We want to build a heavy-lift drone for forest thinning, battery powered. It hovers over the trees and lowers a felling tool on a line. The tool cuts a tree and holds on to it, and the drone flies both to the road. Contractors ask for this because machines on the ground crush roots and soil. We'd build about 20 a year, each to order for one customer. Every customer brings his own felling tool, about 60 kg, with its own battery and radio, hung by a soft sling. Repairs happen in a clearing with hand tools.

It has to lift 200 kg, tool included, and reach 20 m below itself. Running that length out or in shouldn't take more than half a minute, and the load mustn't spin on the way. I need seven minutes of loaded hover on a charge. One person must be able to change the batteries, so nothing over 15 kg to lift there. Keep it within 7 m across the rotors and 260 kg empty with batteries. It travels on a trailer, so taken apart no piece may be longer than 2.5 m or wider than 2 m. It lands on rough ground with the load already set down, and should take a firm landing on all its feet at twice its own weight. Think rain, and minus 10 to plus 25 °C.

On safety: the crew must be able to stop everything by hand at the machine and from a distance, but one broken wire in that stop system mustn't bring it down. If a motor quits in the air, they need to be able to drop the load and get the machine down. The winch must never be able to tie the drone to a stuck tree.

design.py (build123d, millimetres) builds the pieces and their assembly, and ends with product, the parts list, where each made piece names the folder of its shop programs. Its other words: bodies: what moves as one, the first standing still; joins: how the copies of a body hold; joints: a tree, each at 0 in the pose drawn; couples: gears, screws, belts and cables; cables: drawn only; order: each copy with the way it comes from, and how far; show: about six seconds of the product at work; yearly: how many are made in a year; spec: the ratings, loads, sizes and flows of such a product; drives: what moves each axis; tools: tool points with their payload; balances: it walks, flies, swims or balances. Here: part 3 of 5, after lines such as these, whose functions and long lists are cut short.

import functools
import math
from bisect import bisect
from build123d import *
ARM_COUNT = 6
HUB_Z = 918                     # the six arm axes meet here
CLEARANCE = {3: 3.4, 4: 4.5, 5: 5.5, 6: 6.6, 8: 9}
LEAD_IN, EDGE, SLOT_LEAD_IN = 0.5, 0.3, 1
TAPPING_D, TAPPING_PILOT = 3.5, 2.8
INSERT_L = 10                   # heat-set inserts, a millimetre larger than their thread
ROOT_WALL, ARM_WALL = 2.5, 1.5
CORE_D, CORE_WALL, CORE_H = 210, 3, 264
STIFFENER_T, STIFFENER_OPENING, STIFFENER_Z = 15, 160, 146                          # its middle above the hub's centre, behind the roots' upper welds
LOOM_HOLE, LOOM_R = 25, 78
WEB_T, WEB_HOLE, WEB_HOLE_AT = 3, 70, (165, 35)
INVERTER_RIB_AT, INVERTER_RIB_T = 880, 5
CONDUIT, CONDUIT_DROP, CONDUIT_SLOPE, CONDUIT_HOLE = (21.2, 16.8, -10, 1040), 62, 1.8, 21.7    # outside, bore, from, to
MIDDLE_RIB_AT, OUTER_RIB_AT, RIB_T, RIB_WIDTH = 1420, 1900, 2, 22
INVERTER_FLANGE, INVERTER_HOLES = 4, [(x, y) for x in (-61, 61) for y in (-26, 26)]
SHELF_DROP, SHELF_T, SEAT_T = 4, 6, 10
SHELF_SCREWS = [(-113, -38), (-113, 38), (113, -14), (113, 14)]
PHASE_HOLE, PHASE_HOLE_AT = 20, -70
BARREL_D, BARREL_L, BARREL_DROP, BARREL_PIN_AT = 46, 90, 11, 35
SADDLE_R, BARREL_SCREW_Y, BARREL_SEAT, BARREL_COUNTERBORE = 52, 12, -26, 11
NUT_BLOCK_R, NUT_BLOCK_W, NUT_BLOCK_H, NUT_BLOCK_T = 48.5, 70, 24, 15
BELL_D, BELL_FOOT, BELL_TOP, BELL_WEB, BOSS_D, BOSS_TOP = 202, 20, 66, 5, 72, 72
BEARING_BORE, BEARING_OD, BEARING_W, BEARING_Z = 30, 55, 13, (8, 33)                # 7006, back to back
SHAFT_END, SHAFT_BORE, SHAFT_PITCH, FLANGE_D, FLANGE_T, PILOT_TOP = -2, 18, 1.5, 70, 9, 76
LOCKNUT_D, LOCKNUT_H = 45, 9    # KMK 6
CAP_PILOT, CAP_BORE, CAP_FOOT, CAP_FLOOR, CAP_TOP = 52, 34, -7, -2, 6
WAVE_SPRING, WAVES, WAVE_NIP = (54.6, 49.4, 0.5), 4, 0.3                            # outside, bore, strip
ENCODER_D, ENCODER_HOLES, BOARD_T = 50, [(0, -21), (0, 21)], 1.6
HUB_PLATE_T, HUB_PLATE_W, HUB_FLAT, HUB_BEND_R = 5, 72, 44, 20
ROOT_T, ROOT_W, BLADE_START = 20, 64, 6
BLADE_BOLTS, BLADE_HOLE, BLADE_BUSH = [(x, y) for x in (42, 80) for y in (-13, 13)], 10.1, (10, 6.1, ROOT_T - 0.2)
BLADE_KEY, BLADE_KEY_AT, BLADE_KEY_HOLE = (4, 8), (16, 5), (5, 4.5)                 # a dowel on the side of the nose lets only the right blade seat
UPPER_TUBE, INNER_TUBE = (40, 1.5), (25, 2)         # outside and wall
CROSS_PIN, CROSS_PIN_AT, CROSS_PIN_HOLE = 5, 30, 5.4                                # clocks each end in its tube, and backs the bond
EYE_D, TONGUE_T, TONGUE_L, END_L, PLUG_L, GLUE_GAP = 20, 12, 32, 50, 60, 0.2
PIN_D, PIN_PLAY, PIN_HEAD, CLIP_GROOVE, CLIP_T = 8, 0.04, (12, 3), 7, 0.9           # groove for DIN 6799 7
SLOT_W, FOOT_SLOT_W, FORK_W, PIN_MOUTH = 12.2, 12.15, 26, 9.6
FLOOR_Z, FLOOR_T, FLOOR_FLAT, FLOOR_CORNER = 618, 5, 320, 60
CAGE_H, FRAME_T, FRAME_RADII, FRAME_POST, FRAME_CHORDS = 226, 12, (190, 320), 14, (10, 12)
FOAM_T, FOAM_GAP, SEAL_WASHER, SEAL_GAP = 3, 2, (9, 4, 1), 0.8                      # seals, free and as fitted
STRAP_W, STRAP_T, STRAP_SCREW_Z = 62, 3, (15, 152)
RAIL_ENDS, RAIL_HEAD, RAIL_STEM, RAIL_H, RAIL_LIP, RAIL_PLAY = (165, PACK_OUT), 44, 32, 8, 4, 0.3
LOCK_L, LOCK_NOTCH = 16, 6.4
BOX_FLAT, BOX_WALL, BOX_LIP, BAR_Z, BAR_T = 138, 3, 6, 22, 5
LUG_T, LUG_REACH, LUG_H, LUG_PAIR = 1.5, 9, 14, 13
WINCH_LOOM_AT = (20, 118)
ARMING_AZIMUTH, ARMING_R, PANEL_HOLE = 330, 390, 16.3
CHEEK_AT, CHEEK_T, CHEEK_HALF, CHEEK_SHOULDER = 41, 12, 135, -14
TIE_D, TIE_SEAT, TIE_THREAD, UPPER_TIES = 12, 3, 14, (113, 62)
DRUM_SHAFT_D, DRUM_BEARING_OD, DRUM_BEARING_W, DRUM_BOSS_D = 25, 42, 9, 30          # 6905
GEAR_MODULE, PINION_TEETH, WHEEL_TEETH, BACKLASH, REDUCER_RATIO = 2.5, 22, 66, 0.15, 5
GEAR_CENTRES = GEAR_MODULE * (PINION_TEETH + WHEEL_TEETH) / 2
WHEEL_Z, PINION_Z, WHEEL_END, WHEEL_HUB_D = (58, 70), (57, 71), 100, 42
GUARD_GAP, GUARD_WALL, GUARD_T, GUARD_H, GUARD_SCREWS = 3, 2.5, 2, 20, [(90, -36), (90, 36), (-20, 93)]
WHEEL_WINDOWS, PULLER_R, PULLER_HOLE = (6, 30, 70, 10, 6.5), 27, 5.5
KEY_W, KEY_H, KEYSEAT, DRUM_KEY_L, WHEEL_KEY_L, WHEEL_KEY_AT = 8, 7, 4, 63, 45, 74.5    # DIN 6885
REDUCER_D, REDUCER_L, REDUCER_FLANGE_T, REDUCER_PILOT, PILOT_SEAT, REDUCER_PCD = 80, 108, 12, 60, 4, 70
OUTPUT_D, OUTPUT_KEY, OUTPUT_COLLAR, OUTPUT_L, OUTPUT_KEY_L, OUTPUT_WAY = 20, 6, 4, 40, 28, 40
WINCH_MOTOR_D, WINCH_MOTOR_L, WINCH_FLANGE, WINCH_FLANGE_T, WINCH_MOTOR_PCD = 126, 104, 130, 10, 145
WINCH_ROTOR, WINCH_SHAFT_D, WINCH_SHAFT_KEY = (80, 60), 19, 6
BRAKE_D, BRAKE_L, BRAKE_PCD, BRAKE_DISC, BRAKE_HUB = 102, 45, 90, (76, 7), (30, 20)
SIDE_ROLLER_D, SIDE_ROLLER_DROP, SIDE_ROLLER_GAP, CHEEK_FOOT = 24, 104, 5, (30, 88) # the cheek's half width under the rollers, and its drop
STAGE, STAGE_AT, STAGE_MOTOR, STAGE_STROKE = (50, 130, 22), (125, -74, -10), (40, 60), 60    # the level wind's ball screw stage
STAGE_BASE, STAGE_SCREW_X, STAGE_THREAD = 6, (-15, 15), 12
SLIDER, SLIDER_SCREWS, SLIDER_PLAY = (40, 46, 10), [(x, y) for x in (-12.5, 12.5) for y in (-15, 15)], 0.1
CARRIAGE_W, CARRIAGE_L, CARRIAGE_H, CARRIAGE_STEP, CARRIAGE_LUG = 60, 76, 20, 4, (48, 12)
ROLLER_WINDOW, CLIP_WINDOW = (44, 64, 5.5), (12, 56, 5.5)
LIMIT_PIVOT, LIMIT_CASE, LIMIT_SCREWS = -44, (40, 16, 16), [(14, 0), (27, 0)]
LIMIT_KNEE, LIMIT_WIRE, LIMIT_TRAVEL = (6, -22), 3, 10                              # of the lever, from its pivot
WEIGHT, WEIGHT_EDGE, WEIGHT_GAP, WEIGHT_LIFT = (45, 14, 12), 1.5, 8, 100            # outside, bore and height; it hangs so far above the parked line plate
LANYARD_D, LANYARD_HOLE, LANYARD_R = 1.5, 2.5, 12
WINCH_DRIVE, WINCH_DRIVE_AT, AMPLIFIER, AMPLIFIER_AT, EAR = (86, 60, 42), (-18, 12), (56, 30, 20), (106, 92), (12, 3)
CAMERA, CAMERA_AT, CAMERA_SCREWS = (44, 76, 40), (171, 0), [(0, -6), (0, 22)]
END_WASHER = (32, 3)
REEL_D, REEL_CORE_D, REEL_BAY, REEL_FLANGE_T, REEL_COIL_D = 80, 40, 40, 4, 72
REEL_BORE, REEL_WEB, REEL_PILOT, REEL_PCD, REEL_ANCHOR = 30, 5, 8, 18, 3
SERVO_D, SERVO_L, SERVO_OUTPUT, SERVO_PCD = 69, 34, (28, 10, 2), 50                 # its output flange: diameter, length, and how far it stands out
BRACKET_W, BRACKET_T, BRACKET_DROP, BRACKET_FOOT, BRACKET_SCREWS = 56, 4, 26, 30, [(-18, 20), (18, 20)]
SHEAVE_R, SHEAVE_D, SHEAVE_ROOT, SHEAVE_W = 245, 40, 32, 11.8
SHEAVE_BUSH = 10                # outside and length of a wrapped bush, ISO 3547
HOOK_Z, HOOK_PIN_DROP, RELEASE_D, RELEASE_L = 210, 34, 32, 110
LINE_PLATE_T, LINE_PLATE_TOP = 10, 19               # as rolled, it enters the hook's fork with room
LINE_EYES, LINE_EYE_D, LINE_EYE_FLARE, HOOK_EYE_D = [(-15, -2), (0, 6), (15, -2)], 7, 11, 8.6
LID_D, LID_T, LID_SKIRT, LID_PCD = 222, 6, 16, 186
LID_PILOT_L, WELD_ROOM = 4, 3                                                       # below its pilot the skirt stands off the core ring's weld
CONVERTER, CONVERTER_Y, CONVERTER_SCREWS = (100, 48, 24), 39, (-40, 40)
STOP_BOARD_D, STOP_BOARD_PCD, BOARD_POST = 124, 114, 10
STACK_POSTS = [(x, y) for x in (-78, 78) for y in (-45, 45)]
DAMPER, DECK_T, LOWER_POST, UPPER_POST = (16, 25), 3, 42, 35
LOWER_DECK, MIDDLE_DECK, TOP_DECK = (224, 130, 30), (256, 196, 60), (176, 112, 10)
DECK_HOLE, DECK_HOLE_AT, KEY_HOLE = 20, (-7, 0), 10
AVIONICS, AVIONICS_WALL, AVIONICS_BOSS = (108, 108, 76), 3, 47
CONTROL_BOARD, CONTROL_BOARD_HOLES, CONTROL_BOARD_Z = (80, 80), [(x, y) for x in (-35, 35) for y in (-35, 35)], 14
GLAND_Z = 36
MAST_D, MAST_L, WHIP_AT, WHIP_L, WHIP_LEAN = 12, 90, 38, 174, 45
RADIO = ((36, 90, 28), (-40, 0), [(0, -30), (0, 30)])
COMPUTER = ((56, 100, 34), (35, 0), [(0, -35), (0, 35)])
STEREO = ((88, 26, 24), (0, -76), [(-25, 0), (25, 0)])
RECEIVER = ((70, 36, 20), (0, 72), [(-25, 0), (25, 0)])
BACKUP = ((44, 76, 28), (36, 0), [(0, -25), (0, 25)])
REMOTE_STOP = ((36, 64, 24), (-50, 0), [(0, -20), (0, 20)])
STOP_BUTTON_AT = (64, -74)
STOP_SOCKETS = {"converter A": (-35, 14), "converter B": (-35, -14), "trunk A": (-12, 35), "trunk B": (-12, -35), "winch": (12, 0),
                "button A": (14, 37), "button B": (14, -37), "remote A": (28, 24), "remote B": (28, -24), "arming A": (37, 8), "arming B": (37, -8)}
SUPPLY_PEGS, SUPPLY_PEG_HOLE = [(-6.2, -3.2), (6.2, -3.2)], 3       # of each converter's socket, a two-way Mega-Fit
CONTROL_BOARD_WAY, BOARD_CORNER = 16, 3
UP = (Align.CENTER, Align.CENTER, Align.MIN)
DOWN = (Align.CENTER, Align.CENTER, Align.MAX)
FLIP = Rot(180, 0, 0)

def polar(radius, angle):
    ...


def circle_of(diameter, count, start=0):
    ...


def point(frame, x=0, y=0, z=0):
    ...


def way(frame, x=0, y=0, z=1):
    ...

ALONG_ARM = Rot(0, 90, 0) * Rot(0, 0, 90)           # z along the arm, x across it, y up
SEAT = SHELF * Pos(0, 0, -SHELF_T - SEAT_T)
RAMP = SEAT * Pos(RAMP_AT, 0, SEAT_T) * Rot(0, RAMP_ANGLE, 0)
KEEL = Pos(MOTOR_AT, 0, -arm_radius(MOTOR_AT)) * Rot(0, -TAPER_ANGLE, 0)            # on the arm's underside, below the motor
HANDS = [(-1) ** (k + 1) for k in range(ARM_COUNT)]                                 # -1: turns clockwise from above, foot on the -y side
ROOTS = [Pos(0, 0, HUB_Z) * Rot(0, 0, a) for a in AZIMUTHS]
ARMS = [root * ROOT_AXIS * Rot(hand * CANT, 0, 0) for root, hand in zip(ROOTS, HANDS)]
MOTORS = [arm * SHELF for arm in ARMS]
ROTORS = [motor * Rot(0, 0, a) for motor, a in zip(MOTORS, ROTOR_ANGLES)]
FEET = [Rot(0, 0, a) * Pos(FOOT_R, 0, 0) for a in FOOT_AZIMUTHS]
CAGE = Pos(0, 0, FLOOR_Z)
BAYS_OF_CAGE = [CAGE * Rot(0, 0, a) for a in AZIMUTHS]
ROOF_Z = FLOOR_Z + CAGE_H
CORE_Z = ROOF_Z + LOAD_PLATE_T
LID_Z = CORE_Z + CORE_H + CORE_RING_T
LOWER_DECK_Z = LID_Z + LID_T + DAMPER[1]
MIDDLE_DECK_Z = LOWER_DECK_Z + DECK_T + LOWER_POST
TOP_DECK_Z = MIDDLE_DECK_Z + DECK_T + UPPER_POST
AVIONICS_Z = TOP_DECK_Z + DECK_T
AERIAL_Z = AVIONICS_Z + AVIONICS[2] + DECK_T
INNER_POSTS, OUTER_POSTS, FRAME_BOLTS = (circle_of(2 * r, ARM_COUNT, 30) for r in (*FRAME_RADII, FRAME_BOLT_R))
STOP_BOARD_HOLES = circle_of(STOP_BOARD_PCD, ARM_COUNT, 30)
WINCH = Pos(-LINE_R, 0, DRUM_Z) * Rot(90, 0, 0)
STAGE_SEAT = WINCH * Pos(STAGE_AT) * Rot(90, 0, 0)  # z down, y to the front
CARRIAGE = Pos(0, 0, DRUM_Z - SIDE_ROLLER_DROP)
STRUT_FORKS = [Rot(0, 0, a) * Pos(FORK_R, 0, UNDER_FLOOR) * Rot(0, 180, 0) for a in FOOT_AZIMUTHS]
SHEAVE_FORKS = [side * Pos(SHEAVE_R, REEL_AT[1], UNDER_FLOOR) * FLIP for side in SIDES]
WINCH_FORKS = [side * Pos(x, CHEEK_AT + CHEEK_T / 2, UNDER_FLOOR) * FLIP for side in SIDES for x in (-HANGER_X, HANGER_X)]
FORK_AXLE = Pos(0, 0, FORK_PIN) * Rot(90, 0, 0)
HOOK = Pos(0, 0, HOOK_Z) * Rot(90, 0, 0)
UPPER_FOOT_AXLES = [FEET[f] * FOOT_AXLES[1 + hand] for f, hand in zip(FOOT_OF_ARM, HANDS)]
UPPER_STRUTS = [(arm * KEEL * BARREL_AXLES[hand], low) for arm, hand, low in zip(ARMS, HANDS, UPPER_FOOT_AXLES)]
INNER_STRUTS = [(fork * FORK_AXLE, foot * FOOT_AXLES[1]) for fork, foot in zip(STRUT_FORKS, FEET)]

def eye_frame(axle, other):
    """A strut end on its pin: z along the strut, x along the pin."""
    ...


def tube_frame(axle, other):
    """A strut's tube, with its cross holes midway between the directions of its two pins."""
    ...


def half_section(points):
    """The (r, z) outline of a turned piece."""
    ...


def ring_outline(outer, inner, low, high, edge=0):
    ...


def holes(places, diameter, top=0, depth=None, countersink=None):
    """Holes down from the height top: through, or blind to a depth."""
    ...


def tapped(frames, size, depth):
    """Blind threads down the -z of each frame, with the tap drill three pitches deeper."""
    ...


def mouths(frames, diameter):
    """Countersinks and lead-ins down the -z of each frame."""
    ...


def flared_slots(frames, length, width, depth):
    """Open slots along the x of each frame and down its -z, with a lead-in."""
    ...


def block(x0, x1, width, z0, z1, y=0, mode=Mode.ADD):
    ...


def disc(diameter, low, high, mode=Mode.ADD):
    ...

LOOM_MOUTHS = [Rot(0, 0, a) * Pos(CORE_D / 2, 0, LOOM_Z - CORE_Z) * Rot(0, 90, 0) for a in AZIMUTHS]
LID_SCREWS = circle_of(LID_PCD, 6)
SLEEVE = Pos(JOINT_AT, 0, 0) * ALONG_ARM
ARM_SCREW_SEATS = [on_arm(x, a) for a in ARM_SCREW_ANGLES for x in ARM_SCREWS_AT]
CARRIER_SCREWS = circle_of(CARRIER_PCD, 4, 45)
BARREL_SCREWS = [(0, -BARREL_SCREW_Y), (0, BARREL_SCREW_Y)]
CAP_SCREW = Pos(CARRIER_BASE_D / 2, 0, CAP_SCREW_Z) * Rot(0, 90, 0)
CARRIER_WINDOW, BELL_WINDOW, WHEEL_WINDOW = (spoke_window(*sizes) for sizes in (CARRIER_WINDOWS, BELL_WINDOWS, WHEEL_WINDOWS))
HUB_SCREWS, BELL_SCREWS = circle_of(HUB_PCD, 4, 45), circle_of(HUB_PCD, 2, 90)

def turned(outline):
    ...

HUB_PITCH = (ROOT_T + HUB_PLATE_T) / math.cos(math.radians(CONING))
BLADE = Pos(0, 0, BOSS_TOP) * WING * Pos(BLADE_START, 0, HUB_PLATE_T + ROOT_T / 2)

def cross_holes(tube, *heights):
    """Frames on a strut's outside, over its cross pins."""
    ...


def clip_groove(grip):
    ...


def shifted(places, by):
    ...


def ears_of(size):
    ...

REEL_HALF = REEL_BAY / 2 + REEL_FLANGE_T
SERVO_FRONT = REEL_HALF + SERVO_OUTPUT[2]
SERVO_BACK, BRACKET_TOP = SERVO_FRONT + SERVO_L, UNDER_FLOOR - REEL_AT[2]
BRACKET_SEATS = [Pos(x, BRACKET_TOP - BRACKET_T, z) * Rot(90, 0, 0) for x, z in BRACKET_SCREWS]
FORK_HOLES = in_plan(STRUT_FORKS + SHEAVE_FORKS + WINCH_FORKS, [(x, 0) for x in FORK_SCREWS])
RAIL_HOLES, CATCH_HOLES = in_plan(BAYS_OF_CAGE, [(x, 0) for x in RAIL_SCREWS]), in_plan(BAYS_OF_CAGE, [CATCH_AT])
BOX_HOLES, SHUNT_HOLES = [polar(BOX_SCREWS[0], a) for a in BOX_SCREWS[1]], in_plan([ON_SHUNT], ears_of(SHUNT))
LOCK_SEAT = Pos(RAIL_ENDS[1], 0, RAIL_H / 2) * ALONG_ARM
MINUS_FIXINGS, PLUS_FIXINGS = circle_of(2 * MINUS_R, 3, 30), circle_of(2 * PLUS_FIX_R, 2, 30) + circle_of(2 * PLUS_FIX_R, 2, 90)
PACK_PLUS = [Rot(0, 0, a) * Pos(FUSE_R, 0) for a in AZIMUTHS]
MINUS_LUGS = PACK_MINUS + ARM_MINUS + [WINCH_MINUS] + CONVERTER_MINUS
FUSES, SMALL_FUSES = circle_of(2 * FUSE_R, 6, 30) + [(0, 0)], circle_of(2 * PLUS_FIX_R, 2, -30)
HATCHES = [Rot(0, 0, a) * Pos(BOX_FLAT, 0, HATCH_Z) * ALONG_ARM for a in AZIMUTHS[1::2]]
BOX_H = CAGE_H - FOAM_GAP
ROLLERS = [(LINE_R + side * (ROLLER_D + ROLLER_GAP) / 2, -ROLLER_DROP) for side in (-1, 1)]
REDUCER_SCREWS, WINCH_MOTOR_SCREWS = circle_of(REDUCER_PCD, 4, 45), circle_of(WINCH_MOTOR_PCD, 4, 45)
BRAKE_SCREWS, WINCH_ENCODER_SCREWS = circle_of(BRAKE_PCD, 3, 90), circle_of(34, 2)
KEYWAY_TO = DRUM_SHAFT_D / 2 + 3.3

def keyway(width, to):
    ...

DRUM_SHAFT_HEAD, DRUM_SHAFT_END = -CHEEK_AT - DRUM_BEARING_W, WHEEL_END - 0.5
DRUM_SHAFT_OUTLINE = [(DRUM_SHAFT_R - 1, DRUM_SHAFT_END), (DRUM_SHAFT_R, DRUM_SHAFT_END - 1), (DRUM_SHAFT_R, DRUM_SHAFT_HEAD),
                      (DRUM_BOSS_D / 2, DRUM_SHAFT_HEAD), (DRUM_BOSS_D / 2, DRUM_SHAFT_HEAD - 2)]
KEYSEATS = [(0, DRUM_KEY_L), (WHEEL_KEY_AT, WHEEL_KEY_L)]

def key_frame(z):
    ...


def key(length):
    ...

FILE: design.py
def make_drum_shaft():
    with BuildPart() as shaft:
        revolve(half_section([(0, DRUM_SHAFT_END), *DRUM_SHAFT_OUTLINE, (0, DRUM_SHAFT_OUTLINE[-1][1])]), Axis.Z)
        for z, length in KEYSEATS:
            add(key(length).moved(key_frame(z)), mode=Mode.SUBTRACT)
        tapped([Pos(0, 0, DRUM_SHAFT_END)], 6, TIE_THREAD + 1)
    return shaft.part


def gear_outline(teeth):
    """Involute teeth at 20 degrees, the first on +x."""
    pitch = GEAR_MODULE * teeth / 2
    base, tip, root = pitch * math.cos(math.radians(20)), pitch + GEAR_MODULE, pitch - 1.25 * GEAR_MODULE

    def half_angle(radius):
        roll = math.acos(min(base / radius, 1))
        return math.degrees((math.pi * GEAR_MODULE - BACKLASH) / 4 / pitch + math.tan(math.radians(20)) - math.radians(20) - math.tan(roll) + roll)

    low = max(base, root)
    radii = [low, (low + tip) / 2, tip]
    edges = []
    for k in range(teeth):
        at, step = 360 * k / teeth, 360 / teeth
        rising, falling = ([polar(r, at + side * half_angle(r)) for r in radii[::-side]] for side in (-1, 1))
        feet = [polar(root, at - half_angle(root)), polar(root, at + half_angle(root)), polar(root, at + step - half_angle(root))]
        edges += [Edge.make_three_point_arc(*rising), Edge.make_three_point_arc(rising[-1], polar(tip, at), falling[0]), Edge.make_three_point_arc(*falling),
                  Edge.make_three_point_arc(feet[1], polar(root, at + step / 2), feet[2])]
        if base > root:
            edges += [Edge.make_line(feet[0], rising[0]), Edge.make_line(falling[-1], feet[1])]
    return Face(Wire(edges))


WHEEL_FOOT, WHEEL_SHOULDER = CHEEK_AT + DRUM_BEARING_W, CHEEK_AT + CHEEK_T + 1
PULLER_HOLES = [(0, PULLER_R), (0, -PULLER_R)]
PINION_HUB_D, PINION_KEYWAY_TO = 36, OUTPUT_D / 2 + 2.8
PINION_FOOT, OUTPUT_END = CHEEK_AT + OUTPUT_COLLAR, CHEEK_AT + OUTPUT_L
PINION_END = OUTPUT_END + 0.5


def make_gear_wheel():
    teeth = gear_outline(WHEEL_TEETH)
    with BuildPart() as wheel:
        extrude(teeth.moved(Pos(0, 0, WHEEL_Z[0])), WHEEL_Z[1] - WHEEL_Z[0], dir=(0, 0, 1))
        with Locations((0, 0, WHEEL_END)):
            Cylinder(WHEEL_HUB_D / 2, WHEEL_END - WHEEL_SHOULDER, align=DOWN)
            Cylinder(DRUM_BOSS_D / 2, WHEEL_END - WHEEL_FOOT, align=DOWN)
        with BuildSketch(Plane.XY.offset(WHEEL_Z[0])):
            with PolarLocations(0, WHEEL_WINDOWS[0]):
                add(WHEEL_WINDOW)
        extrude(amount=WHEEL_Z[1] - WHEEL_Z[0], mode=Mode.SUBTRACT)
        holes([(0, 0)], DRUM_SHAFT_D)
        holes(PULLER_HOLES, PULLER_HOLE)
        keyway(KEY_W, KEYWAY_TO)
    return wheel.part


def make_pinion():
    teeth = gear_outline(PINION_TEETH)
    with BuildPart() as pinion:
        extrude(teeth.moved(Pos(0, 0, PINION_Z[0])), PINION_Z[1] - PINION_Z[0], dir=(0, 0, 1))
        disc(PINION_HUB_D, PINION_FOOT, PINION_END)
        holes([(0, 0)], OUTPUT_D)
        keyway(OUTPUT_KEY, PINION_KEYWAY_TO)
    return pinion.part


GUARD_ROOMS = [((x, 0), GEAR_MODULE * (teeth + 2) + 2 * GUARD_GAP) for x, teeth in ((0, WHEEL_TEETH), (GEAR_CENTRES, PINION_TEETH))]
GUARD_Z = CHEEK_AT + CHEEK_T


def guard_layer(thickness, openings):
    """The guard is a rim between two clear plates"""
    with BuildPart() as layer:
        with BuildSketch():
            for centre, diameter in GUARD_ROOMS:
                with Locations(centre):
                    Circle(diameter / 2 + GUARD_WALL)
            with Locations(*GUARD_SCREWS):
                Circle(7)
            with Locations((GUARD_SCREWS[1][0], 0)):
                Rectangle(40, 2 * GUARD_SCREWS[1][1])
        extrude(amount=thickness)
        holes(GUARD_SCREWS, CLEARANCE[4])
        for centre, diameter in openings:
            holes([centre], diameter)
    return layer.part


def make_guard_plate():
    return guard_layer(GUARD_T, [((0, 0), WHEEL_HUB_D + GUARD_GAP), ((GEAR_CENTRES, 0), PINION_HUB_D + GUARD_GAP)])


def make_guard_rim():
    return guard_layer(GUARD_H, GUARD_ROOMS)


def make_end_washer():
    return turned(ring_outline(END_WASHER[0], CLEARANCE[6], 0, END_WASHER[1]))


STAGE_SCREWS = [(x, side * (CHEEK_AT + CHEEK_T / 2) - STAGE_AT[2]) for side in (-1, 1) for x in STAGE_SCREW_X]
SLIDER_TOP, SLIDER_TONGUE, SLIDER_THREAD = STAGE[2] + SLIDER[2], 12, SLIDER[2] - 1


def make_stage():
    """Screwed under both cheeks, with its motor to the rear"""
    (width, length, height), (side, reach) = STAGE, STAGE_MOTOR
    with BuildPart() as stage:
        Box(*STAGE, align=UP)
        with Locations((0, -(length + reach) / 2)):
            Box(side, reach, side, align=UP)
        chamfer(stage.edges().filter_by(Axis.Y), 2)
        with Locations((0, 0, height)):
            Box(SLIDER_TONGUE + 0.2, SLIDER[1] + STAGE_STROKE, SLIDER_TONGUE + 0.1, align=DOWN, mode=Mode.SUBTRACT)
        holes(STAGE_SCREWS, CLEARANCE[5])
        holes(STAGE_SCREWS, 10, height, height - STAGE_BASE)
    return stage.part


def make_slider():
    width, length, height = SLIDER
    with BuildPart() as slider:
        with Locations((0, 0, SLIDER_TOP)):
            Box(width, length, height - 0.1, align=DOWN)
            Box(SLIDER_TONGUE, length, height + SLIDER_TONGUE, align=DOWN)
        holes(SLIDER_SCREWS, 5, SLIDER_TOP, SLIDER_THREAD)
    return slider.part


# The carriage: the hoist line is its z, and the side rollers' pins lie at z = 0.
SLIDER_AT = point(CARRIAGE.inverse() * STAGE_SEAT, 0, 0, SLIDER_TOP)
CARRIAGE_SCREWS, CARRIAGE_END = shifted(SLIDER_SCREWS, tuple(SLIDER_AT)), SLIDER_AT.X + SLIDER[0] / 2 + 6
SIDE_ROLLER_AXLES = [Pos(0, side * (SIDE_ROLLER_D + SIDE_ROLLER_GAP) / 2) * Rot(0, -90, 0) for side in (-1, 1)]
LIMIT_FACE = CARRIAGE_L / 2 - CARRIAGE_LUG[1]

LIMIT = Pos(LIMIT_PIVOT, LIMIT_FACE) * Rot(90, 0, 0)
LIMIT_THREADS = [LIMIT * Pos(-x, y) for x, y in LIMIT_SCREWS]


def carriage_outline():
    half, back, lug = CARRIAGE_W / 2, CARRIAGE_L / 2, CARRIAGE_W / 2 + CARRIAGE_LUG[0]
    with BuildSketch() as outline:
        Polygon((-lug, back), (-lug, LIMIT_FACE), (-half, LIMIT_FACE), (-half, -back), (SLIDER_AT.X - SLIDER[0] / 2 - 2, -back), (CARRIAGE_END, SLIDER_AT.Y - SLIDER[1] / 2 - 2), (CARRIAGE_END, back), align=None)
        fillet(outline.vertices(), 2)
    return outline.sketch


def carriage_windows():
    with BuildSketch() as windows:
        RectangleRounded(*ROLLER_WINDOW)
        with Locations(((CARRIAGE_W + CLIP_WINDOW[0]) / 2, 0)):
            RectangleRounded(*CLIP_WINDOW)
    return windows.sketch


def make_carriage():
    """The level wind: it leads the line across the drum between its two rollers, whatever the load's swing. Its slot clocks it on the slider, and its lug carries the limit switch"""
    with BuildPart() as carriage:
        extrude(carriage_outline(), CARRIAGE_H / 2, both=True)
        extrude(carriage_windows(), CARRIAGE_H / 2, both=True, mode=Mode.SUBTRACT)
        block(CARRIAGE_W / 2, CARRIAGE_END, CARRIAGE_L, CARRIAGE_STEP, CARRIAGE_H, mode=Mode.SUBTRACT)
        flared_slots([Pos(SLIDER_AT.X, 0, CARRIAGE_STEP) * Rot(0, 0, 90)], CARRIAGE_L, SLIDER[0] + SLIDER_PLAY, CARRIAGE_STEP - SLIDER_AT.Z)
        holes(CARRIAGE_SCREWS, CLEARANCE[5])
        with Locations(*SIDE_ROLLER_AXLES):
            Cylinder(PIN_D / 2, CARRIAGE_W, mode=Mode.SUBTRACT)
        mouths([axle * Pos(0, 0, CARRIAGE_W / 2) for axle in SIDE_ROLLER_AXLES], PIN_MOUTH)
        with Locations(*LIMIT_THREADS):
            Cylinder(2, CARRIAGE_LUG[1], align=DOWN, mode=Mode.SUBTRACT)
    return carriage.part


def make_limit_switch():
    """On the carriage, with its pivot at the origin"""
    length, width, height = LIMIT_CASE
    with BuildPart() as case:
        block(-width / 2, length - width / 2, width, 0, height)
        holes([(0, 0)], 6.1, height, 10)
        holes(LIMIT_SCREWS, CLEARANCE[4])
    return case.part


PRONG_TIPS = [(-LIMIT_PIVOT, LIMIT_KNEE[1], LIMIT_FACE + side * LANYARD_R) for side in (-1, 1)]


def make_limit_lever():
    """Its fork stands astride the hoist line. The weight holds it down and the contact closed, so that a lost weight stops the hoisting too"""
    top, (x, y) = LIMIT_CASE[2], LIMIT_KNEE
    with BuildPart() as lever:
        with BuildSketch(Plane.XY.offset(top + 1)):
            SlotCenterPoint((x / 2, y / 2), LIMIT_KNEE, LIMIT_WIRE + 2)
        extrude(amount=3)
        disc(6, top - 10, top + 4)
        with Locations((x, y, LIMIT_FACE)):
            Cylinder(LIMIT_WIRE / 2 + 0.5, 2 * LANYARD_R + LIMIT_WIRE + 2)
        with Locations(*[Pos(x, y, z) * Rot(0, 90, 0) for _, _, z in PRONG_TIPS]):
            Cylinder(LIMIT_WIRE / 2, PRONG_TIPS[0][0] - x + 4, align=UP)
    return lever.part


LANYARD_HOLES = [(0, LANYARD_R), (0, -LANYARD_R)]


def make_limit_weight():
    """Hangs round the hoist line on two lanyards. The line plate lifts it, which trips the switch, and then has 100 more to rise: the brake alone stops it from full speed in 90"""
    outside, bore, height = WEIGHT
    with BuildPart() as weight:
        revolve(half_section(ring_outline(outside, bore, 0, height, WEIGHT_EDGE)), Axis.Z)
        holes(LANYARD_HOLES, LANYARD_HOLE)
    return weight.part


def eared_unit(size, ear=EAR[1]):
    """A sealed case with an ear at each end"""
    length, width, height = size
    with BuildPart() as case:
        Box(length + 2 * EAR[0], width / 2, ear, align=UP)
        Box(*size, align=UP)
        holes(ears_of(size), CLEARANCE[4])
    return case.part


REEL_SCREWS, SERVO_SCREWS = circle_of(REEL_PCD, 3), circle_of(SERVO_PCD, 4, 45)
REEL_BORE_OUTLINE = [(REEL_BORE / 2 + LEAD_IN, -REEL_HALF), (REEL_BORE / 2, LEAD_IN - REEL_HALF), (REEL_BORE / 2, REEL_HALF - REEL_WEB), (REEL_PILOT / 2, REEL_HALF - REEL_WEB)]
REEL_ANCHOR_AT = Pos(REEL_CORE_D / 2, 0, REEL_ANCHOR - REEL_BAY / 2) * Rot(0, 90, 0)


def make_reel():
    """Each steadying line has its own reel, and is knotted inside the core. The servo pulls 30 to 50 N while the load pins weigh over 200 N, and else 1 N, which the empty hook's 6 N overhaul"""
    with BuildPart() as reel:
        revolve(half_section(REEL_BORE_OUTLINE + [(REEL_PILOT / 2, REEL_HALF), (REEL_D / 2, REEL_HALF), (REEL_D / 2, -REEL_HALF)]), Axis.Z)
        revolve(half_section(ring_outline(REEL_D + 2, REEL_CORE_D, -REEL_BAY / 2, REEL_BAY / 2)), Axis.Z, mode=Mode.SUBTRACT)
        holes(REEL_SCREWS, CLEARANCE[4])
        with Locations(REEL_ANCHOR_AT):
            Cylinder(REEL_ANCHOR / 2, REEL_CORE_D / 2, align=DOWN, mode=Mode.SUBTRACT)
    return reel.part


def make_reel_coil():
    return turned(ring_outline(REEL_COIL_D, REEL_CORE_D, 0.2 - REEL_BAY / 2, REEL_BAY / 2 - 0.2))


def make_servo_case():
    with BuildPart() as case:
        disc(SERVO_D, SERVO_FRONT, SERVO_BACK)
        disc(SERVO_OUTPUT[0] + 0.1, SERVO_FRONT, REEL_HALF + SERVO_OUTPUT[1], Mode.SUBTRACT)
        holes(SERVO_SCREWS, 4, SERVO_BACK, 8)
    return case.part


def make_servo_output():
    with BuildPart() as output:
        disc(SERVO_OUTPUT[0], REEL_HALF, REEL_HALF + SERVO_OUTPUT[1])
        disc(REEL_PILOT - 0.04, REEL_HALF - 3, REEL_HALF)
        holes(REEL_SCREWS, 4, REEL_HALF + 8, 8)
    return output.part


def make_reel_bracket():
    """An angle under the floor, bent to a radius of its thickness"""
    top, t = BRACKET_TOP, BRACKET_T
    with BuildPart() as bracket:
        with BuildSketch(Plane.YZ) as side:
            Polygon((-BRACKET_DROP, 0), (top, 0), (top, BRACKET_FOOT), (top - t, BRACKET_FOOT), (top - t, t), (-BRACKET_DROP, t), align=None)
            fillet(side.vertices().sort_by_distance((top, 0, 0))[0], 2 * t)
            fillet(side.vertices().sort_by_distance((top - t, t, 0))[0], t)
        extrude(amount=BRACKET_W / 2, both=True)
        holes(SERVO_SCREWS, CLEARANCE[4])
        with Locations(*BRACKET_SEATS):
            Cylinder(CLEARANCE[5] / 2, t, align=DOWN, mode=Mode.SUBTRACT)
    return bracket.part


SHEAVE_GROOVE = (SHEAVE_ROOT, 5)
SHEAVE_INSIDE = [(SHEAVE_BUSH / 2 + LEAD_IN, SHEAVE_W / 2), (SHEAVE_BUSH / 2, SHEAVE_W / 2 - LEAD_IN), (SHEAVE_BUSH / 2, -SHEAVE_W / 2)]


def make_sheave():
    with BuildPart() as sheave:
        revolve(half_section([(SHEAVE_D / 2, SHEAVE_W / 2), *SHEAVE_INSIDE, (SHEAVE_D / 2, -SHEAVE_W / 2)]), Axis.Z)
        revolve(half_section(ring_outline(SHEAVE_D + 2, SHEAVE_GROOVE[0], -SHEAVE_GROOVE[1] / 2, SHEAVE_GROOVE[1] / 2)), Axis.Z, mode=Mode.SUBTRACT)
    return sheave.part


def make_line_plate():
    """The three lines are spliced into its upper eyes."""
    with BuildPart() as plate:
        with BuildSketch() as outline:
            Polygon((-32, 2), (0, -HOOK_PIN_DROP - 25), (32, 2), (0, LINE_PLATE_TOP), align=None)
            fillet(outline.vertices(), 10)
        extrude(amount=LINE_PLATE_T / 2, both=True)
        for side in (Location(), Rot(0, 180, 0)):
            with Locations(side):
                holes(LINE_EYES, LINE_EYE_D, LINE_PLATE_T / 2, countersink=LINE_EYE_FLARE)
        holes([(0, -HOOK_PIN_DROP)], HOOK_EYE_D)
    return plate.part


def make_load_release():
    """Swivel, latch and hook in one unit; the origin is its pin."""
    with BuildPart() as release:
        with Locations(Pos(0, -18, 0) * Rot(90, 0, 0)):
            Cylinder(RELEASE_D / 2, RELEASE_L, align=UP)
        with Locations((0, -4, 0)):
            Box(18, 28, FORK_W)
            Box(18, 28, SLOT_W, mode=Mode.SUBTRACT)
        with Locations((0, -18 - RELEASE_L - 18, 0)):
            Torus(17, 5)
        holes([(0, 0)], PIN_D)
    return release.part


REDUCER_BACK = CHEEK_AT - REDUCER_L
MOTOR_BACK = REDUCER_BACK - WINCH_MOTOR_L
BRAKE_BACK = MOTOR_BACK - BRAKE_L


def shaft_key(diameter, width, low, high, mode=Mode.ADD):
    """The key of a bought shaft, or its keyway."""
    block(0, diameter / 2 + (2.5 if mode == Mode.ADD else 2.8), width, low, high, mode=mode)


def make_reducer_case():
    with BuildPart() as case:
        disc(REDUCER_D, REDUCER_BACK, CHEEK_AT)
        disc(REDUCER_PILOT - 0.04, CHEEK_AT, CHEEK_AT + PILOT_SEAT - 1)
        with BuildSketch(Plane.XY.offset(REDUCER_BACK)):
            RectangleRounded(WINCH_FLANGE, WINCH_FLANGE, 12)
        extrude(amount=REDUCER_FLANGE_T)
        holes([(0, 0)], 30.1)
        holes(REDUCER_SCREWS, 6, CHEEK_AT, 10)
        holes(WINCH_MOTOR_SCREWS, 8)
    return case.part


def make_reducer_output():
    with BuildPart() as output:
        disc(30, REDUCER_BACK + 50.1, PINION_FOOT)
        disc(16.2, REDUCER_BACK + 50, REDUCER_BACK + 65.1, Mode.SUBTRACT)
        disc(OUTPUT_D - 0.02, PINION_FOOT, OUTPUT_END)
        shaft_key(OUTPUT_D, OUTPUT_KEY, OUTPUT_END - 4 - OUTPUT_KEY_L, OUTPUT_END - 4)
        holes([(0, 0)], 6, OUTPUT_END, 16)
    return output.part


def make_reducer_input():
    with BuildPart() as sun:
        disc(30, REDUCER_BACK + 2, REDUCER_BACK + 50)
        disc(16, REDUCER_BACK + 50, REDUCER_BACK + 65)
        holes([(0, 0)], WINCH_SHAFT_D, REDUCER_BACK + 40, 40)
        shaft_key(WINCH_SHAFT_D, WINCH_SHAFT_KEY, REDUCER_BACK, REDUCER_BACK + 40, Mode.SUBTRACT)
    return sun.part


WINCH_ROTOR_Z = [(MOTOR_BACK + REDUCER_BACK + side * WINCH_ROTOR[1]) / 2 for side in (-1, 1)]
MOTOR_SOCKET = (-WINCH_MOTOR_D / 2 - 7, 0, MOTOR_BACK + 24)


def make_winch_stator():
    with BuildPart() as motor:
        disc(WINCH_MOTOR_D, MOTOR_BACK, REDUCER_BACK)
        with BuildSketch(Plane.XY.offset(REDUCER_BACK)):
            RectangleRounded(WINCH_FLANGE, WINCH_FLANGE, 12)
        extrude(amount=-WINCH_FLANGE_T)
        with Locations(MOTOR_SOCKET):
            Box(14, 34, 24, align=(Align.MIN, Align.CENTER, Align.CENTER))
        disc(WINCH_ROTOR[0] + 1, WINCH_ROTOR_Z[0] - 0.1, WINCH_ROTOR_Z[1] + 0.1, Mode.SUBTRACT)
        holes([(0, 0)], WINCH_SHAFT_D + 0.1)
        holes(WINCH_MOTOR_SCREWS, CLEARANCE[8])
        holes(BRAKE_SCREWS, 5, MOTOR_BACK + 12, 12)
    return motor.part


def make_winch_rotor():
    """Keyed at both ends: into the reducer, and into the brake's hub."""
    with BuildPart() as rotor:
        disc(WINCH_ROTOR[0], *WINCH_ROTOR_Z)
        disc(WINCH_SHAFT_D, BRAKE_BACK - 5, REDUCER_BACK + 40)
        shaft_key(WINCH_SHAFT_D, WINCH_SHAFT_KEY, REDUCER_BACK + 4, REDUCER_BACK + 36)
        shaft_key(WINCH_SHAFT_D, WINCH_SHAFT_KEY, MOTOR_BACK - BRAKE_HUB[1] - 1, MOTOR_BACK - 1)
    return rotor.part


def make_brake_case():
    with BuildPart() as case:
        disc(BRAKE_D, BRAKE_BACK, MOTOR_BACK)
        disc(BRAKE_HUB[0] + 1, MOTOR_BACK - BRAKE_HUB[1] - 2, MOTOR_BACK, Mode.SUBTRACT)
        disc(BRAKE_DISC[0] + 1, MOTOR_BACK - 7.1 - BRAKE_DISC[1], MOTOR_BACK - 6.9, Mode.SUBTRACT)
        holes([(0, 0)], WINCH_SHAFT_D + 1)
        holes(BRAKE_SCREWS, CLEARANCE[5])
        holes(WINCH_ENCODER_SCREWS, 3, BRAKE_BACK + 8, 8)
    return case.part


def make_brake_rotor():
    with BuildPart() as rotor:
        disc(BRAKE_HUB[0], MOTOR_BACK - BRAKE_HUB[1] - 1, MOTOR_BACK - 1)
        disc(BRAKE_DISC[0], MOTOR_BACK - 7 - BRAKE_DISC[1], MOTOR_BACK - 7)
        holes([(0, 0)], WINCH_SHAFT_D)
        shaft_key(WINCH_SHAFT_D, WINCH_SHAFT_KEY, BRAKE_BACK, MOTOR_BACK, Mode.SUBTRACT)
    return rotor.part


def make_winch_encoder():
    with BuildPart() as encoder:
        disc(44, BRAKE_BACK - 10, BRAKE_BACK)
        holes([(0, 0)], WINCH_SHAFT_D + 1, BRAKE_BACK, 6)
        holes(WINCH_ENCODER_SCREWS, CLEARANCE[3])
    return encoder.part


def make_down_camera():
    with BuildPart() as camera:
        Box(*CAMERA, align=UP)
        fillet(camera.edges().filter_by(Axis.Y), 4)
        with Locations(*[Pos(x, -CAMERA[1] / 2, CAMERA[2] / 2) * Rot(90, 0, 0) for x in (-10, 11)]):
            Cylinder(9, 14, align=UP)
        holes(CAMERA_SCREWS, 4, 10, 10)
    return camera.part


# ================================================================ instrument stack
LID_PILOT, LID_BORE = CORE_D + 1, CORE_D + 2 * WELD_ROOM
LID_INSIDE = [(LID_BORE / 2, -LID_SKIRT), (LID_BORE / 2, -LID_PILOT_L - 1), (LID_PILOT / 2, -LID_PILOT_L), (LID_PILOT / 2, 0)]
LID_TOP = [(LID_D / 2 - 3, LID_T), (LID_D / 2, LID_T - 3), (LID_D / 2, 0)]
CONVERTER_HOLES = [(x, side * CONVERTER_Y) for side in (-1, 1) for x in CONVERTER_SCREWS]


def make_hub_lid():
    """A cap whose skirt sheds the rain; the hub below it is vented."""
    with BuildPart() as lid:
        revolve(half_section([(0, LID_T), *LID_TOP[:2], (LID_D / 2, -LID_SKIRT), *LID_INSIDE, (0, 0)]), Axis.Z)
        holes(LID_SCREWS, CLEARANCE[5])
        holes(STACK_POSTS, 4)
        holes(CONVERTER_HOLES, CLEARANCE[4])
        holes([DECK_HOLE_AT], DECK_HOLE)
    return lid.part


def boxed_unit(size, screws, thread=3):
    with BuildPart() as unit:
        Box(*size, align=UP)
        fillet(unit.edges().filter_by(Axis.Z), 4)
        chamfer(unit.edges().group_by(Axis.Z)[-1], 1.5)
        holes(screws, thread, 8, 8)
    return unit.part


def make_stereo_camera():
    size, _, screws = STEREO
    case = boxed_unit(size, screws)
    with BuildPart() as camera:
        add(case)
        with Locations(*[Pos(x, -size[1] / 2, size[2] / 2) * Rot(90, 0, 0) for x in (-28, 28)]):
            Cylinder(8, 4, align=UP)
    return camera.part


def make_stop_board():
    with BuildPart() as board:
        Cylinder(STOP_BOARD_D / 2, BOARD_T, align=UP)
        holes(STOP_BOARD_HOLES, 3.2)
        for rail in "AB":
            holes(shifted(SUPPLY_PEGS, STOP_SOCKETS[f"converter {rail}"]), SUPPLY_PEG_HOLE)
    return board.part


def make_control_board():
    with BuildPart() as board:
        with BuildSketch():
            RectangleRounded(*CONTROL_BOARD, BOARD_CORNER)
        extrude(amount=BOARD_T)
        holes(CONTROL_BOARD_HOLES, 3.2)
        holes([DECK_HOLE_AT], CONTROL_BOARD_WAY)
    return board.part


def screws_of(*units):
    return [place for _, at, screws in units for place in shifted(screws, at)]


AVIONICS_CORNERS = [(x, y) for x in (-AVIONICS_BOSS, AVIONICS_BOSS) for y in (-AVIONICS_BOSS, AVIONICS_BOSS)]


def deck(size, *drillings):
    with BuildPart() as plate:
        with BuildSketch():
            RectangleRounded(*size)
        extrude(amount=DECK_T)
        holes(STACK_POSTS, CLEARANCE[4])
        holes([DECK_HOLE_AT], DECK_HOLE)
        for places, diameter in drillings:
            holes(places, diameter)
    return plate.part


def make_lower_deck():
    return deck(LOWER_DECK, (LID_SCREWS[::3], KEY_HOLE), (screws_of(RADIO, COMPUTER), CLEARANCE[3]))


def make_middle_deck():
    return deck(MIDDLE_DECK, (LID_SCREWS[::3], KEY_HOLE), (screws_of(STEREO, RECEIVER, BACKUP, REMOTE_STOP), CLEARANCE[3]), ([STOP_BUTTON_AT], PANEL_HOLE))


def make_top_deck():
    return deck(TOP_DECK, (AVIONICS_CORNERS, 3.9))


*GLANDS, STATIC_PORT = [Rot(0, 0, a) * Pos(AVIONICS[0] / 2, 0, GLAND_Z) * Rot(0, 90, 0) for a in (0, 180, 90)]        # the port lets the barometer breathe


def make_avionics_box():
    length, width, height = AVIONICS
    with BuildPart() as box:
        for inset, mode in ((0, Mode.ADD), (AVIONICS_WALL, Mode.SUBTRACT)):
            with BuildSketch(Plane.XY.offset(inset)):
                RectangleRounded(length - 2 * inset, width - 2 * inset, 7 - inset)
            extrude(amount=height - FOAM_GAP - inset, mode=mode)
        with Locations(*AVIONICS_CORNERS):
            Cylinder(5, height - FOAM_GAP, align=UP)
            Cylinder(3.8, height, align=UP)                 # the lid stops on these, inside its gasket
        with Locations(*CONTROL_BOARD_HOLES):
            Cylinder(3.5, CONTROL_BOARD_Z, align=UP)
        holes(AVIONICS_CORNERS, TAPPING_PILOT, height, 13)
        holes(AVIONICS_CORNERS, TAPPING_PILOT, 13, 13)
        holes(CONTROL_BOARD_HOLES, 2.3, CONTROL_BOARD_Z, 10)
        holes([DECK_HOLE_AT], DECK_HOLE)
        with Locations(*GLANDS, STATIC_PORT):
            Cylinder(6.2, 10, mode=Mode.SUBTRACT)
    return box.part


def make_avionics_gasket():
    with BuildPart() as gasket:
        with BuildSketch():
            for inset, mode in ((0, Mode.ADD), (AVIONICS_WALL, Mode.SUBTRACT)):
                RectangleRounded(AVIONICS[0] - 2 * inset, AVIONICS[1] - 2 * inset, 7 - inset, mode=mode)
        extrude(amount=FOAM_T)
    return gasket.part


def make_aerial_plate():
    """Lid of the avionics box and ground plane of the aerials."""
    with BuildPart() as plate:
        with BuildSketch():
            RectangleRounded(*AVIONICS[:2], 7)
        extrude(amount=DECK_T)
        holes(AVIONICS_CORNERS, 3.9)
        holes([(0, 0)], 10.5)
        holes([(-WHIP_AT, 0), (WHIP_AT, 0)], CLEARANCE[6])
    return plate.part


MAST_THREAD, MAST_BORE, MAST_STUDS, MAST_RELIEF = 10, 5, (11, 8), (8.5, 2)


def make_mast():
    low, high = -MAST_STUDS[0], MAST_L + MAST_STUDS[1]
    r, (neck, width) = MAST_THREAD / 2, MAST_RELIEF
    return turned([(MAST_BORE / 2, low), (r - 0.8, low), (r, low + 0.8), (r, -width), (neck / 2, -width), (neck / 2, 0), (MAST_D / 2 + 1, 0), (MAST_D / 2 + 1, 4), (MAST_D / 2, 8),
                   (MAST_D / 2, MAST_L), (neck / 2, MAST_L), (neck / 2, MAST_L + width), (r, MAST_L + width), (r, high - 0.8), (r - 0.8, high), (MAST_BORE / 2, high)])


def make_satellite_aerial():
    return turned([(0, 10), (5, 10), (5, 0), (12, 0), (28, 8), (28, 12), (8, 16), (7, 56), (4, 60), (0, 60)])


def make_whip():
    with BuildPart() as whip:
        disc(6, -9, 0)
        disc(13, 0, 10)
        with Locations((0, 0, 11)):
            Sphere(8)
        with Locations(Pos(0, 0, 11) * Rot(0, WHIP_LEAN, 0)):
            Cone(6.6, 4, WHIP_L, align=UP)
    return whip.part


def make_stop_button():
    return turned([(0, -26), (7, -26), (7, -12), (8, -12), (8, 0), (11, 0), (11, 6), (7, 6), (7, 16), (15, 16), (15, 24), (10, 28), (0, 29)])


def make_damper():
    diameter, height = DAMPER
    return turned([(0, -LID_T), (2, -LID_T), (2, 0), (diameter / 2, 0), (diameter / 2, 3), (diameter / 2 - 2, height / 2), (diameter / 2, height - 3), (diameter / 2, height),
                   (2, height), (2, height - 8), (0, height - 8)])


# ================================================================ standard parts
def screw(outline, socket, size, length):
    """outline: the head, from the shank to the axis; socket: across flats and depth."""
    with BuildPart() as piece:
        revolve(half_section([(0, -length), (size / 2 - 0.1 * size, -length), (size / 2, 0.1 * size - length), *outline]), Axis.Z)
        with BuildSketch(Plane.XY.offset(outline[-1][1])):
            RegularPolygon(socket[0] / 2, 6, major_radius=False)
        extrude(amount=-socket[1], mode=Mode.SUBTRACT)
    return piece.part


def cap_screw(size, length):
    """ISO 4762"""
    head, key_size = {3: (5.5, 2.5), 4: (7, 3), 5: (8.5, 4), 6: (10, 5), 8: (13, 6)}[size]
    return screw([(size / 2, 0), (head / 2, 0), (head / 2, size), (0, size)], (key_size, size / 2), size, length)


def button_screw(size, length):
    """ISO 7380"""
    head, key_size = {3: (5.7, 2), 4: (7.6, 2.5), 5: (9.5, 3), 6: (10.5, 4), 8: (14, 5)}[size]
    return screw([(size / 2, 0), (head / 2, 0), (head / 2, 0.15 * size), (0.42 * size, 0.55 * size), (0, 0.55 * size)], (key_size, 0.35 * size), size, length)


def sunk_screw(size, length):
    """ISO 10642"""
    return screw([(size / 2, -0.62 * size), (1.12 * size, 0), (0, 0)], (0.6 * size, 0.4 * size), size, length)


def dowel(diameter, length):
    """ISO 2338"""
    r, edge = diameter / 2, diameter / 10
    return turned([(0, 0), (r - edge, 0), (r, edge), (r, length - edge), (r - edge, length), (0, length)])


def insert(size):
    return turned(ring_outline(size + 1, size, -INSERT_L, 0))


def make_terminal_screw():
    """M5 x 10, on its captive conical washer."""
    return screw([(2.5, 0), (5.5, 0), (5.5, 0.6), (4.25, 1.2), (4.25, 6.2), (0, 6.2)], (4, 2.5), 5, 8.8)


def make_thumb_screw():
    """DIN 464"""
    return turned([(0, -LOCK_L), (2, -LOCK_L), (2.5, 0.5 - LOCK_L), (2.5, 0), (5, 0), (5, 7.5), (10, 7.5), (10, 11.5), (0, 11.5)])


def tapping_screw(size, length):
    return turned([(0, -length), (0.1 * size, -length), (size / 2, 0.8 * size - length), (size / 2, 0), (0.94 * size, 0), (0.94 * size, 0.45 * size), (0.6 * size, 0.82 * size), (0, 0.82 * size)])


def hexagon(flats, height, bore=0, stud=0, collar=0):
    """Nuts, hexagon bolts and standoffs. bore and stud: diameter and length."""
    with BuildPart() as piece:
        with BuildSketch():
            RegularPolygon(flats / 2, 6, major_radius=False)
        extrude(amount=height)
        if collar:
            disc(flats - 1, height, height + collar)
        if bore:
            holes([(0, 0)], bore[0], height + collar, bore[1])
        if stud:
            disc(stud[0], -stud[1], 0)
    return piece.part


def bearing_rings(bore, outside, width, parting):
    return turned(ring_outline(parting, bore, 0, width)), turned(ring_outline(outside, parting + 0.1, 0, width))


def make_clip():
    """DIN 6799 7; it opens toward +x."""
    with BuildPart() as clip:
        Cylinder(7, CLIP_T, align=UP)
        holes([(0, 0)], CLIP_GROOVE)
        Box(8, 5.8, 3, align=(Align.MIN, Align.CENTER, Align.CENTER), mode=Mode.SUBTRACT)
    return clip.part


def grommet(hole, wall):
    """Its small lip is pushed through from below."""
    r = hole / 2
    return turned([(r - 3, -2), (r + 3, -2), (r + 3, 0), (r, 0), (r, wall), (r + 1, wall), (r, wall + 2), (r - 3, wall + 2)])


def make_gland():
    return turned([(3, -8), (6, -8), (6, 0), (8.4, 0), (8.4, 3.5), (6, 3.5), (6, 5.5), (8.4, 5.5), (8.4, 17), (6, 22), (3, 22)])


def make_static_vent():
    return turned([(3, -8), (6, -8), (6, 0), (8.5, 0), (8.5, 6), (0, 7), (0, 3), (3, 3)])


def make_clinch_nut():
    return turned([(3, -0.9), (4.35, -0.9), (4.35, 0), (5.5, 0), (5.5, 4), (3, 4)])


# ================================================================ where the copies stand
def at(frames, places, z=0, turn=Location()):
    """Each place (x, y) at the height z in each of the frames."""
    return [frame * Pos(x, y, z) * turn for frame in (frames if isinstance(frames, list) else [frames]) for x, y in places]


def on(frames, *inner):
    return [frame * place for frame in frames for place in inner]


def up(z):
    return Pos(0, 0, z)


def clip_seat(grip, opening):
    return up(clip_groove(grip)[0] + 0.025) * Rot(0, 0, opening)


ORIGIN = [(0, 0)]
ARM_INVERTER = Pos(INVERTER_RIB_AT, 0, 0) * ALONG_ARM * Rot(0, 180, 0)
ARM_CONDUIT = Pos(INVERTER_RIB_AT, 0, -CONDUIT_DROP) * Rot(0, -CONDUIT_SLOPE, 0) * ALONG_ARM
BLADES = on(ROTORS, BLADE, Rot(0, 0, 180) * BLADE)
SHEAVES, LOAD_PINS = on(SHEAVE_FORKS, FORK_AXLE), on(WINCH_FORKS, FORK_AXLE)
RELEASE = HOOK * Pos(0, -HOOK_PIN_DROP, 0)
BARREL_AXES = [high for high, _ in UPPER_STRUTS]
FORK_AXES = UPPER_FOOT_AXLES + [axle for ends in INNER_STRUTS for axle in ends] + SHEAVES + [RELEASE]
UPPER_EYES, INNER_EYES = ([eye_frame(*ends[::k]) for ends in struts for k in (1, -1)] for struts in (UPPER_STRUTS, INNER_STRUTS))
CROSS_PIN_L = {UPPER_TUBE: 40, INNER_TUBE: 24}
ROLLER_AXES, SIDE_ROLLER_AXES = at(WINCH, ROLLERS), on([CARRIAGE], *SIDE_ROLLER_AXLES)
LIMIT_AT, LIMIT_AXIS = CARRIAGE * LIMIT * Rot(0, 0, 180), CARRIAGE * LIMIT
WEIGHT_AT = up(HOOK_Z + LINE_PLATE_TOP + WEIGHT_GAP)
ON_WINCH_DRIVE, ON_AMPLIFIER = at(WINCH, [WINCH_DRIVE_AT, AMPLIFIER_AT], -CHEEK_AT - CHEEK_T, FLIP)
CATCHES = at(CAGE, CATCH_HOLES, -FLOOR_T)
LUGS, HATCH_SEATS = on([CAGE * up(BAR_Z + BAR_T)], *MINUS_LUGS, *PACK_PLUS), on(on([CAGE], *HATCHES), up(FOAM_GAP))
ARMING = Rot(0, 0, ARMING_AZIMUTH) * Pos(ARMING_R, 0, ROOF_Z)
STOP_BOARD_AT, CONTROL_BOARD_AT = up(CORE_Z + BOARD_POST), up(AVIONICS_Z + CONTROL_BOARD_Z)
ON_LOWER_DECK, ON_MIDDLE_DECK = up(LOWER_DECK_Z + DECK_T), up(MIDDLE_DECK_Z + DECK_T)
RADIO_AT, COMPUTER_AT = (ON_LOWER_DECK * Pos(*unit[1]) for unit in (RADIO, COMPUTER))
STEREO_AT, RECEIVER_AT, BACKUP_AT, REMOTE_STOP_AT = (ON_MIDDLE_DECK * Pos(*unit[1]) for unit in (STEREO, RECEIVER, BACKUP, REMOTE_STOP))
CONVERTERS = at(up(LID_Z), [(0, -CONVERTER_Y), (0, CONVERTER_Y)], 0, FLIP)
WHIPS = [Rot(0, 0, a) * Pos(WHIP_AT, 0, AERIAL_Z) for a in (0, 180)]
MESH = Rot(0, 0, 180 / PINION_TEETH)


def cross_pins(eyes, tube):
    return on(eyes, cross_holes(tube, END_L + CROSS_PIN_AT)[0] * up(-(tube[0] + CROSS_PIN_L[tube]) / 2))


def bush_seats(roller, length):
    return [up(side * ((roller[2] - length) / 2 - LEAD_IN)) for side in (-1, 1)]


PLACES = {
    # hub
    "Load plate": [up(ROOF_Z)], "Core tube": [up(CORE_Z)], "Core ring": [up(CORE_Z + CORE_H)], "Core stiffener": [up(HUB_Z + STIFFENER_Z)],
    "Hub web": on(ROOTS, Rot(0, 0, 30) * Rot(90, 0, 0) * up(-WEB_T / 2)),
    "Root shell left": ROOTS, "Root shell right": ROOTS, "Root sleeve": on(ARMS, SLEEVE),
    "Core grommet": on(on([up(CORE_Z)], *LOOM_MOUTHS), up(-CORE_WALL - 1)), "Loom grommet": at(up(ROOF_Z), circle_of(2 * LOOM_R, ARM_COUNT)),
    # arms
    "Arm shell left": ARMS, "Arm shell right": ARMS, "Mouth ring": on(ARMS, SLEEVE), "Nose ring": on(ARMS, SLEEVE),
    "Inverter rib": on(ARMS, Pos(INVERTER_RIB_AT, 0, 0) * ALONG_ARM), "Middle rib": on(ARMS, Pos(MIDDLE_RIB_AT, 0, 0) * ALONG_ARM),
    "Outer rib": on(ARMS, Pos(OUTER_RIB_AT, 0, 0) * ALONG_ARM), "Conduit": on(ARMS, ARM_CONDUIT), "Ramp": on(ARMS, RAMP), "Motor seat": on(ARMS, SEAT),
    "Nut block": on(ARMS, KEEL * Pos(-NUT_BLOCK_T / 2, 0, ARM_WALL) * ALONG_ARM), "Strut barrel": on(ARMS, KEEL * up(-BARREL_DROP)),

    "Barrel screw": at(on(ARMS, KEEL), BARREL_SCREWS, BARREL_SEAT, FLIP), "Arm screw": on(ARMS, *ARM_SCREW_SEATS),
    "Inverter": on(ARMS, ARM_INVERTER), "Inverter screw": at(on(ARMS, ARM_INVERTER), INVERTER_HOLES, INVERTER_FLANGE),
    # motors
    "Motor shelf": on(MOTORS, up(-SHELF_T)), "Shelf screw": at(MOTORS, SHELF_SCREWS), "Carrier screw": at(MOTORS, CARRIER_SCREWS, -SHELF_T, FLIP),
    "Stator carrier": MOTORS, "Motor stator": MOTORS, "Bearing cap": MOTORS, "Wave spring": on(MOTORS, up(CAP_TOP - WAVE_NIP)), "Cap screw": on(MOTORS, CAP_SCREW),
    "Motor bearing outer ring": on(MOTORS, *map(up, BEARING_Z)), "Motor bearing inner ring": on(MOTORS, *map(up, BEARING_Z)),
    "Outer spacer": on(MOTORS, up(BEARING_Z[0] + BEARING_W)), "Inner spacer": on(MOTORS, up(BEARING_Z[0] + BEARING_W)),
    "Motor shaft": ROTORS, "Bell": ROTORS, "Magnet ring": ROTORS, "Bell screw": at(ROTORS, BELL_SCREWS, BOSS_TOP),
    "Locknut": on(ROTORS, up(BEARING_Z[0] - LOCKNUT_H)), "Encoder magnet": on(ROTORS, up(SHAFT_END - 2)),
    "Encoder board": on(MOTORS, up(CAP_FOOT - BOARD_T)), "Encoder screw": at(MOTORS, ENCODER_HOLES, CAP_FOOT - BOARD_T, FLIP),
    "Plate grommet": at(MOTORS, [(PHASE_HOLE_AT, 0)], -SHELF_T) + at([up(LID_Z), up(TOP_DECK_Z)], [DECK_HOLE_AT]),
    # rotors
    "Lower hub plate": on(ROTORS, up(BOSS_TOP)), "Hub block": on(ROTORS, up(BOSS_TOP + HUB_PLATE_T)), "Upper hub plate": on(ROTORS, up(BOSS_TOP + HUB_PITCH)),
    "Hub screw": at(ROTORS, HUB_SCREWS, BOSS_TOP + HUB_PITCH + HUB_PLATE_T),
    "Blade clockwise": [b for k, b in enumerate(BLADES) if HANDS[k // 2] < 0], "Blade anticlockwise": [b for k, b in enumerate(BLADES) if HANDS[k // 2] > 0],
    "Blade bush": at(BLADES, BLADE_BOLTS, -BLADE_BUSH[2] / 2),
    "Blade dowel": [b * Pos(BLADE_KEY_AT[0], HANDS[k // 2] * BLADE_KEY_AT[1], -ROOT_T / 2 - HUB_PLATE_T) for k, b in enumerate(BLADES)],
    "Blade bolt": at(BLADES, BLADE_BOLTS, -ROOT_T / 2 - HUB_PLATE_T, FLIP), "Blade nut": at(BLADES, BLADE_BOLTS, ROOT_T / 2 + HUB_PLATE_T),
    # legs
    "Upper strut": [tube_frame(*ends) for ends in UPPER_STRUTS], "Upper strut end": UPPER_EYES, "Upper cross pin": cross_pins(UPPER_EYES, UPPER_TUBE),
    "Inner strut": [tube_frame(*ends) for ends in INNER_STRUTS], "Inner strut end": INNER_EYES, "Inner cross pin": cross_pins(INNER_EYES, INNER_TUBE),
    "Foot": FEET, "Foot pad": FEET, "Fork": STRUT_FORKS + SHEAVE_FORKS + WINCH_FORKS, "Barrel pin": BARREL_AXES, "Fork pin": FORK_AXES, "Roller pin": SIDE_ROLLER_AXES,
    "Clip": on(BARREL_AXES, clip_seat(BARREL_D, 180)) + on(SIDE_ROLLER_AXES, clip_seat(CARRIAGE_W, 180))
            + [axle * clip_seat(FORK_W, math.copysign(90, way(axle, 0, 1, 0).Z) * (1 if axle.position.Z > HOOK_Z else -1)) for axle in FORK_AXES[:-1]] + [RELEASE * clip_seat(FORK_W, 0)],
    # cage
    "Cage floor": [CAGE], "Cage frame": on(BAYS_OF_CAGE, Rot(0, 0, 30) * Rot(90, 0, 0) * up(-FRAME_T / 2)),
    "Frame screw": at(CAGE, INNER_POSTS + OUTER_POSTS, -FLOOR_T, FLIP) + at(up(CORE_Z), OUTER_POSTS),
    "Frame bolt": at(CAGE, FRAME_BOLTS, CAGE_H - FRAME_CHORDS[1], FLIP), "Frame nut": at(up(CORE_Z), FRAME_BOLTS), "Fork screw": at(CAGE, FORK_HOLES),
    "Rail": BAYS_OF_CAGE, "Rail screw": at(CAGE, RAIL_HOLES, RAIL_H), "Lock screw": on(BAYS_OF_CAGE, LOCK_SEAT * up(STRAP_T)), "Catch body": CATCHES, "Catch pin": CATCHES,
    "Busbar box": [CAGE], "Box gasket": [CAGE * up(BOX_H)], "Box screw": at(CAGE, BOX_HOLES, BOX_WALL), "Floor grommet": at(CAGE, [WINCH_LOOM_AT], -FLOOR_T),
    "Minus bar": [CAGE * up(BAR_Z)], "Plus bar": [CAGE * up(BAR_Z)], "Bar screw": at(CAGE, MINUS_FIXINGS + PLUS_FIXINGS, BAR_Z + BAR_T),
    "Lug": LUGS, "Bar terminal screw": on(LUGS, up(LUG_T)), "Branch fuse": at(CAGE, FUSES, BAR_Z + BAR_T), "Converter fuse": at(CAGE, SMALL_FUSES, BAR_Z + BAR_T),
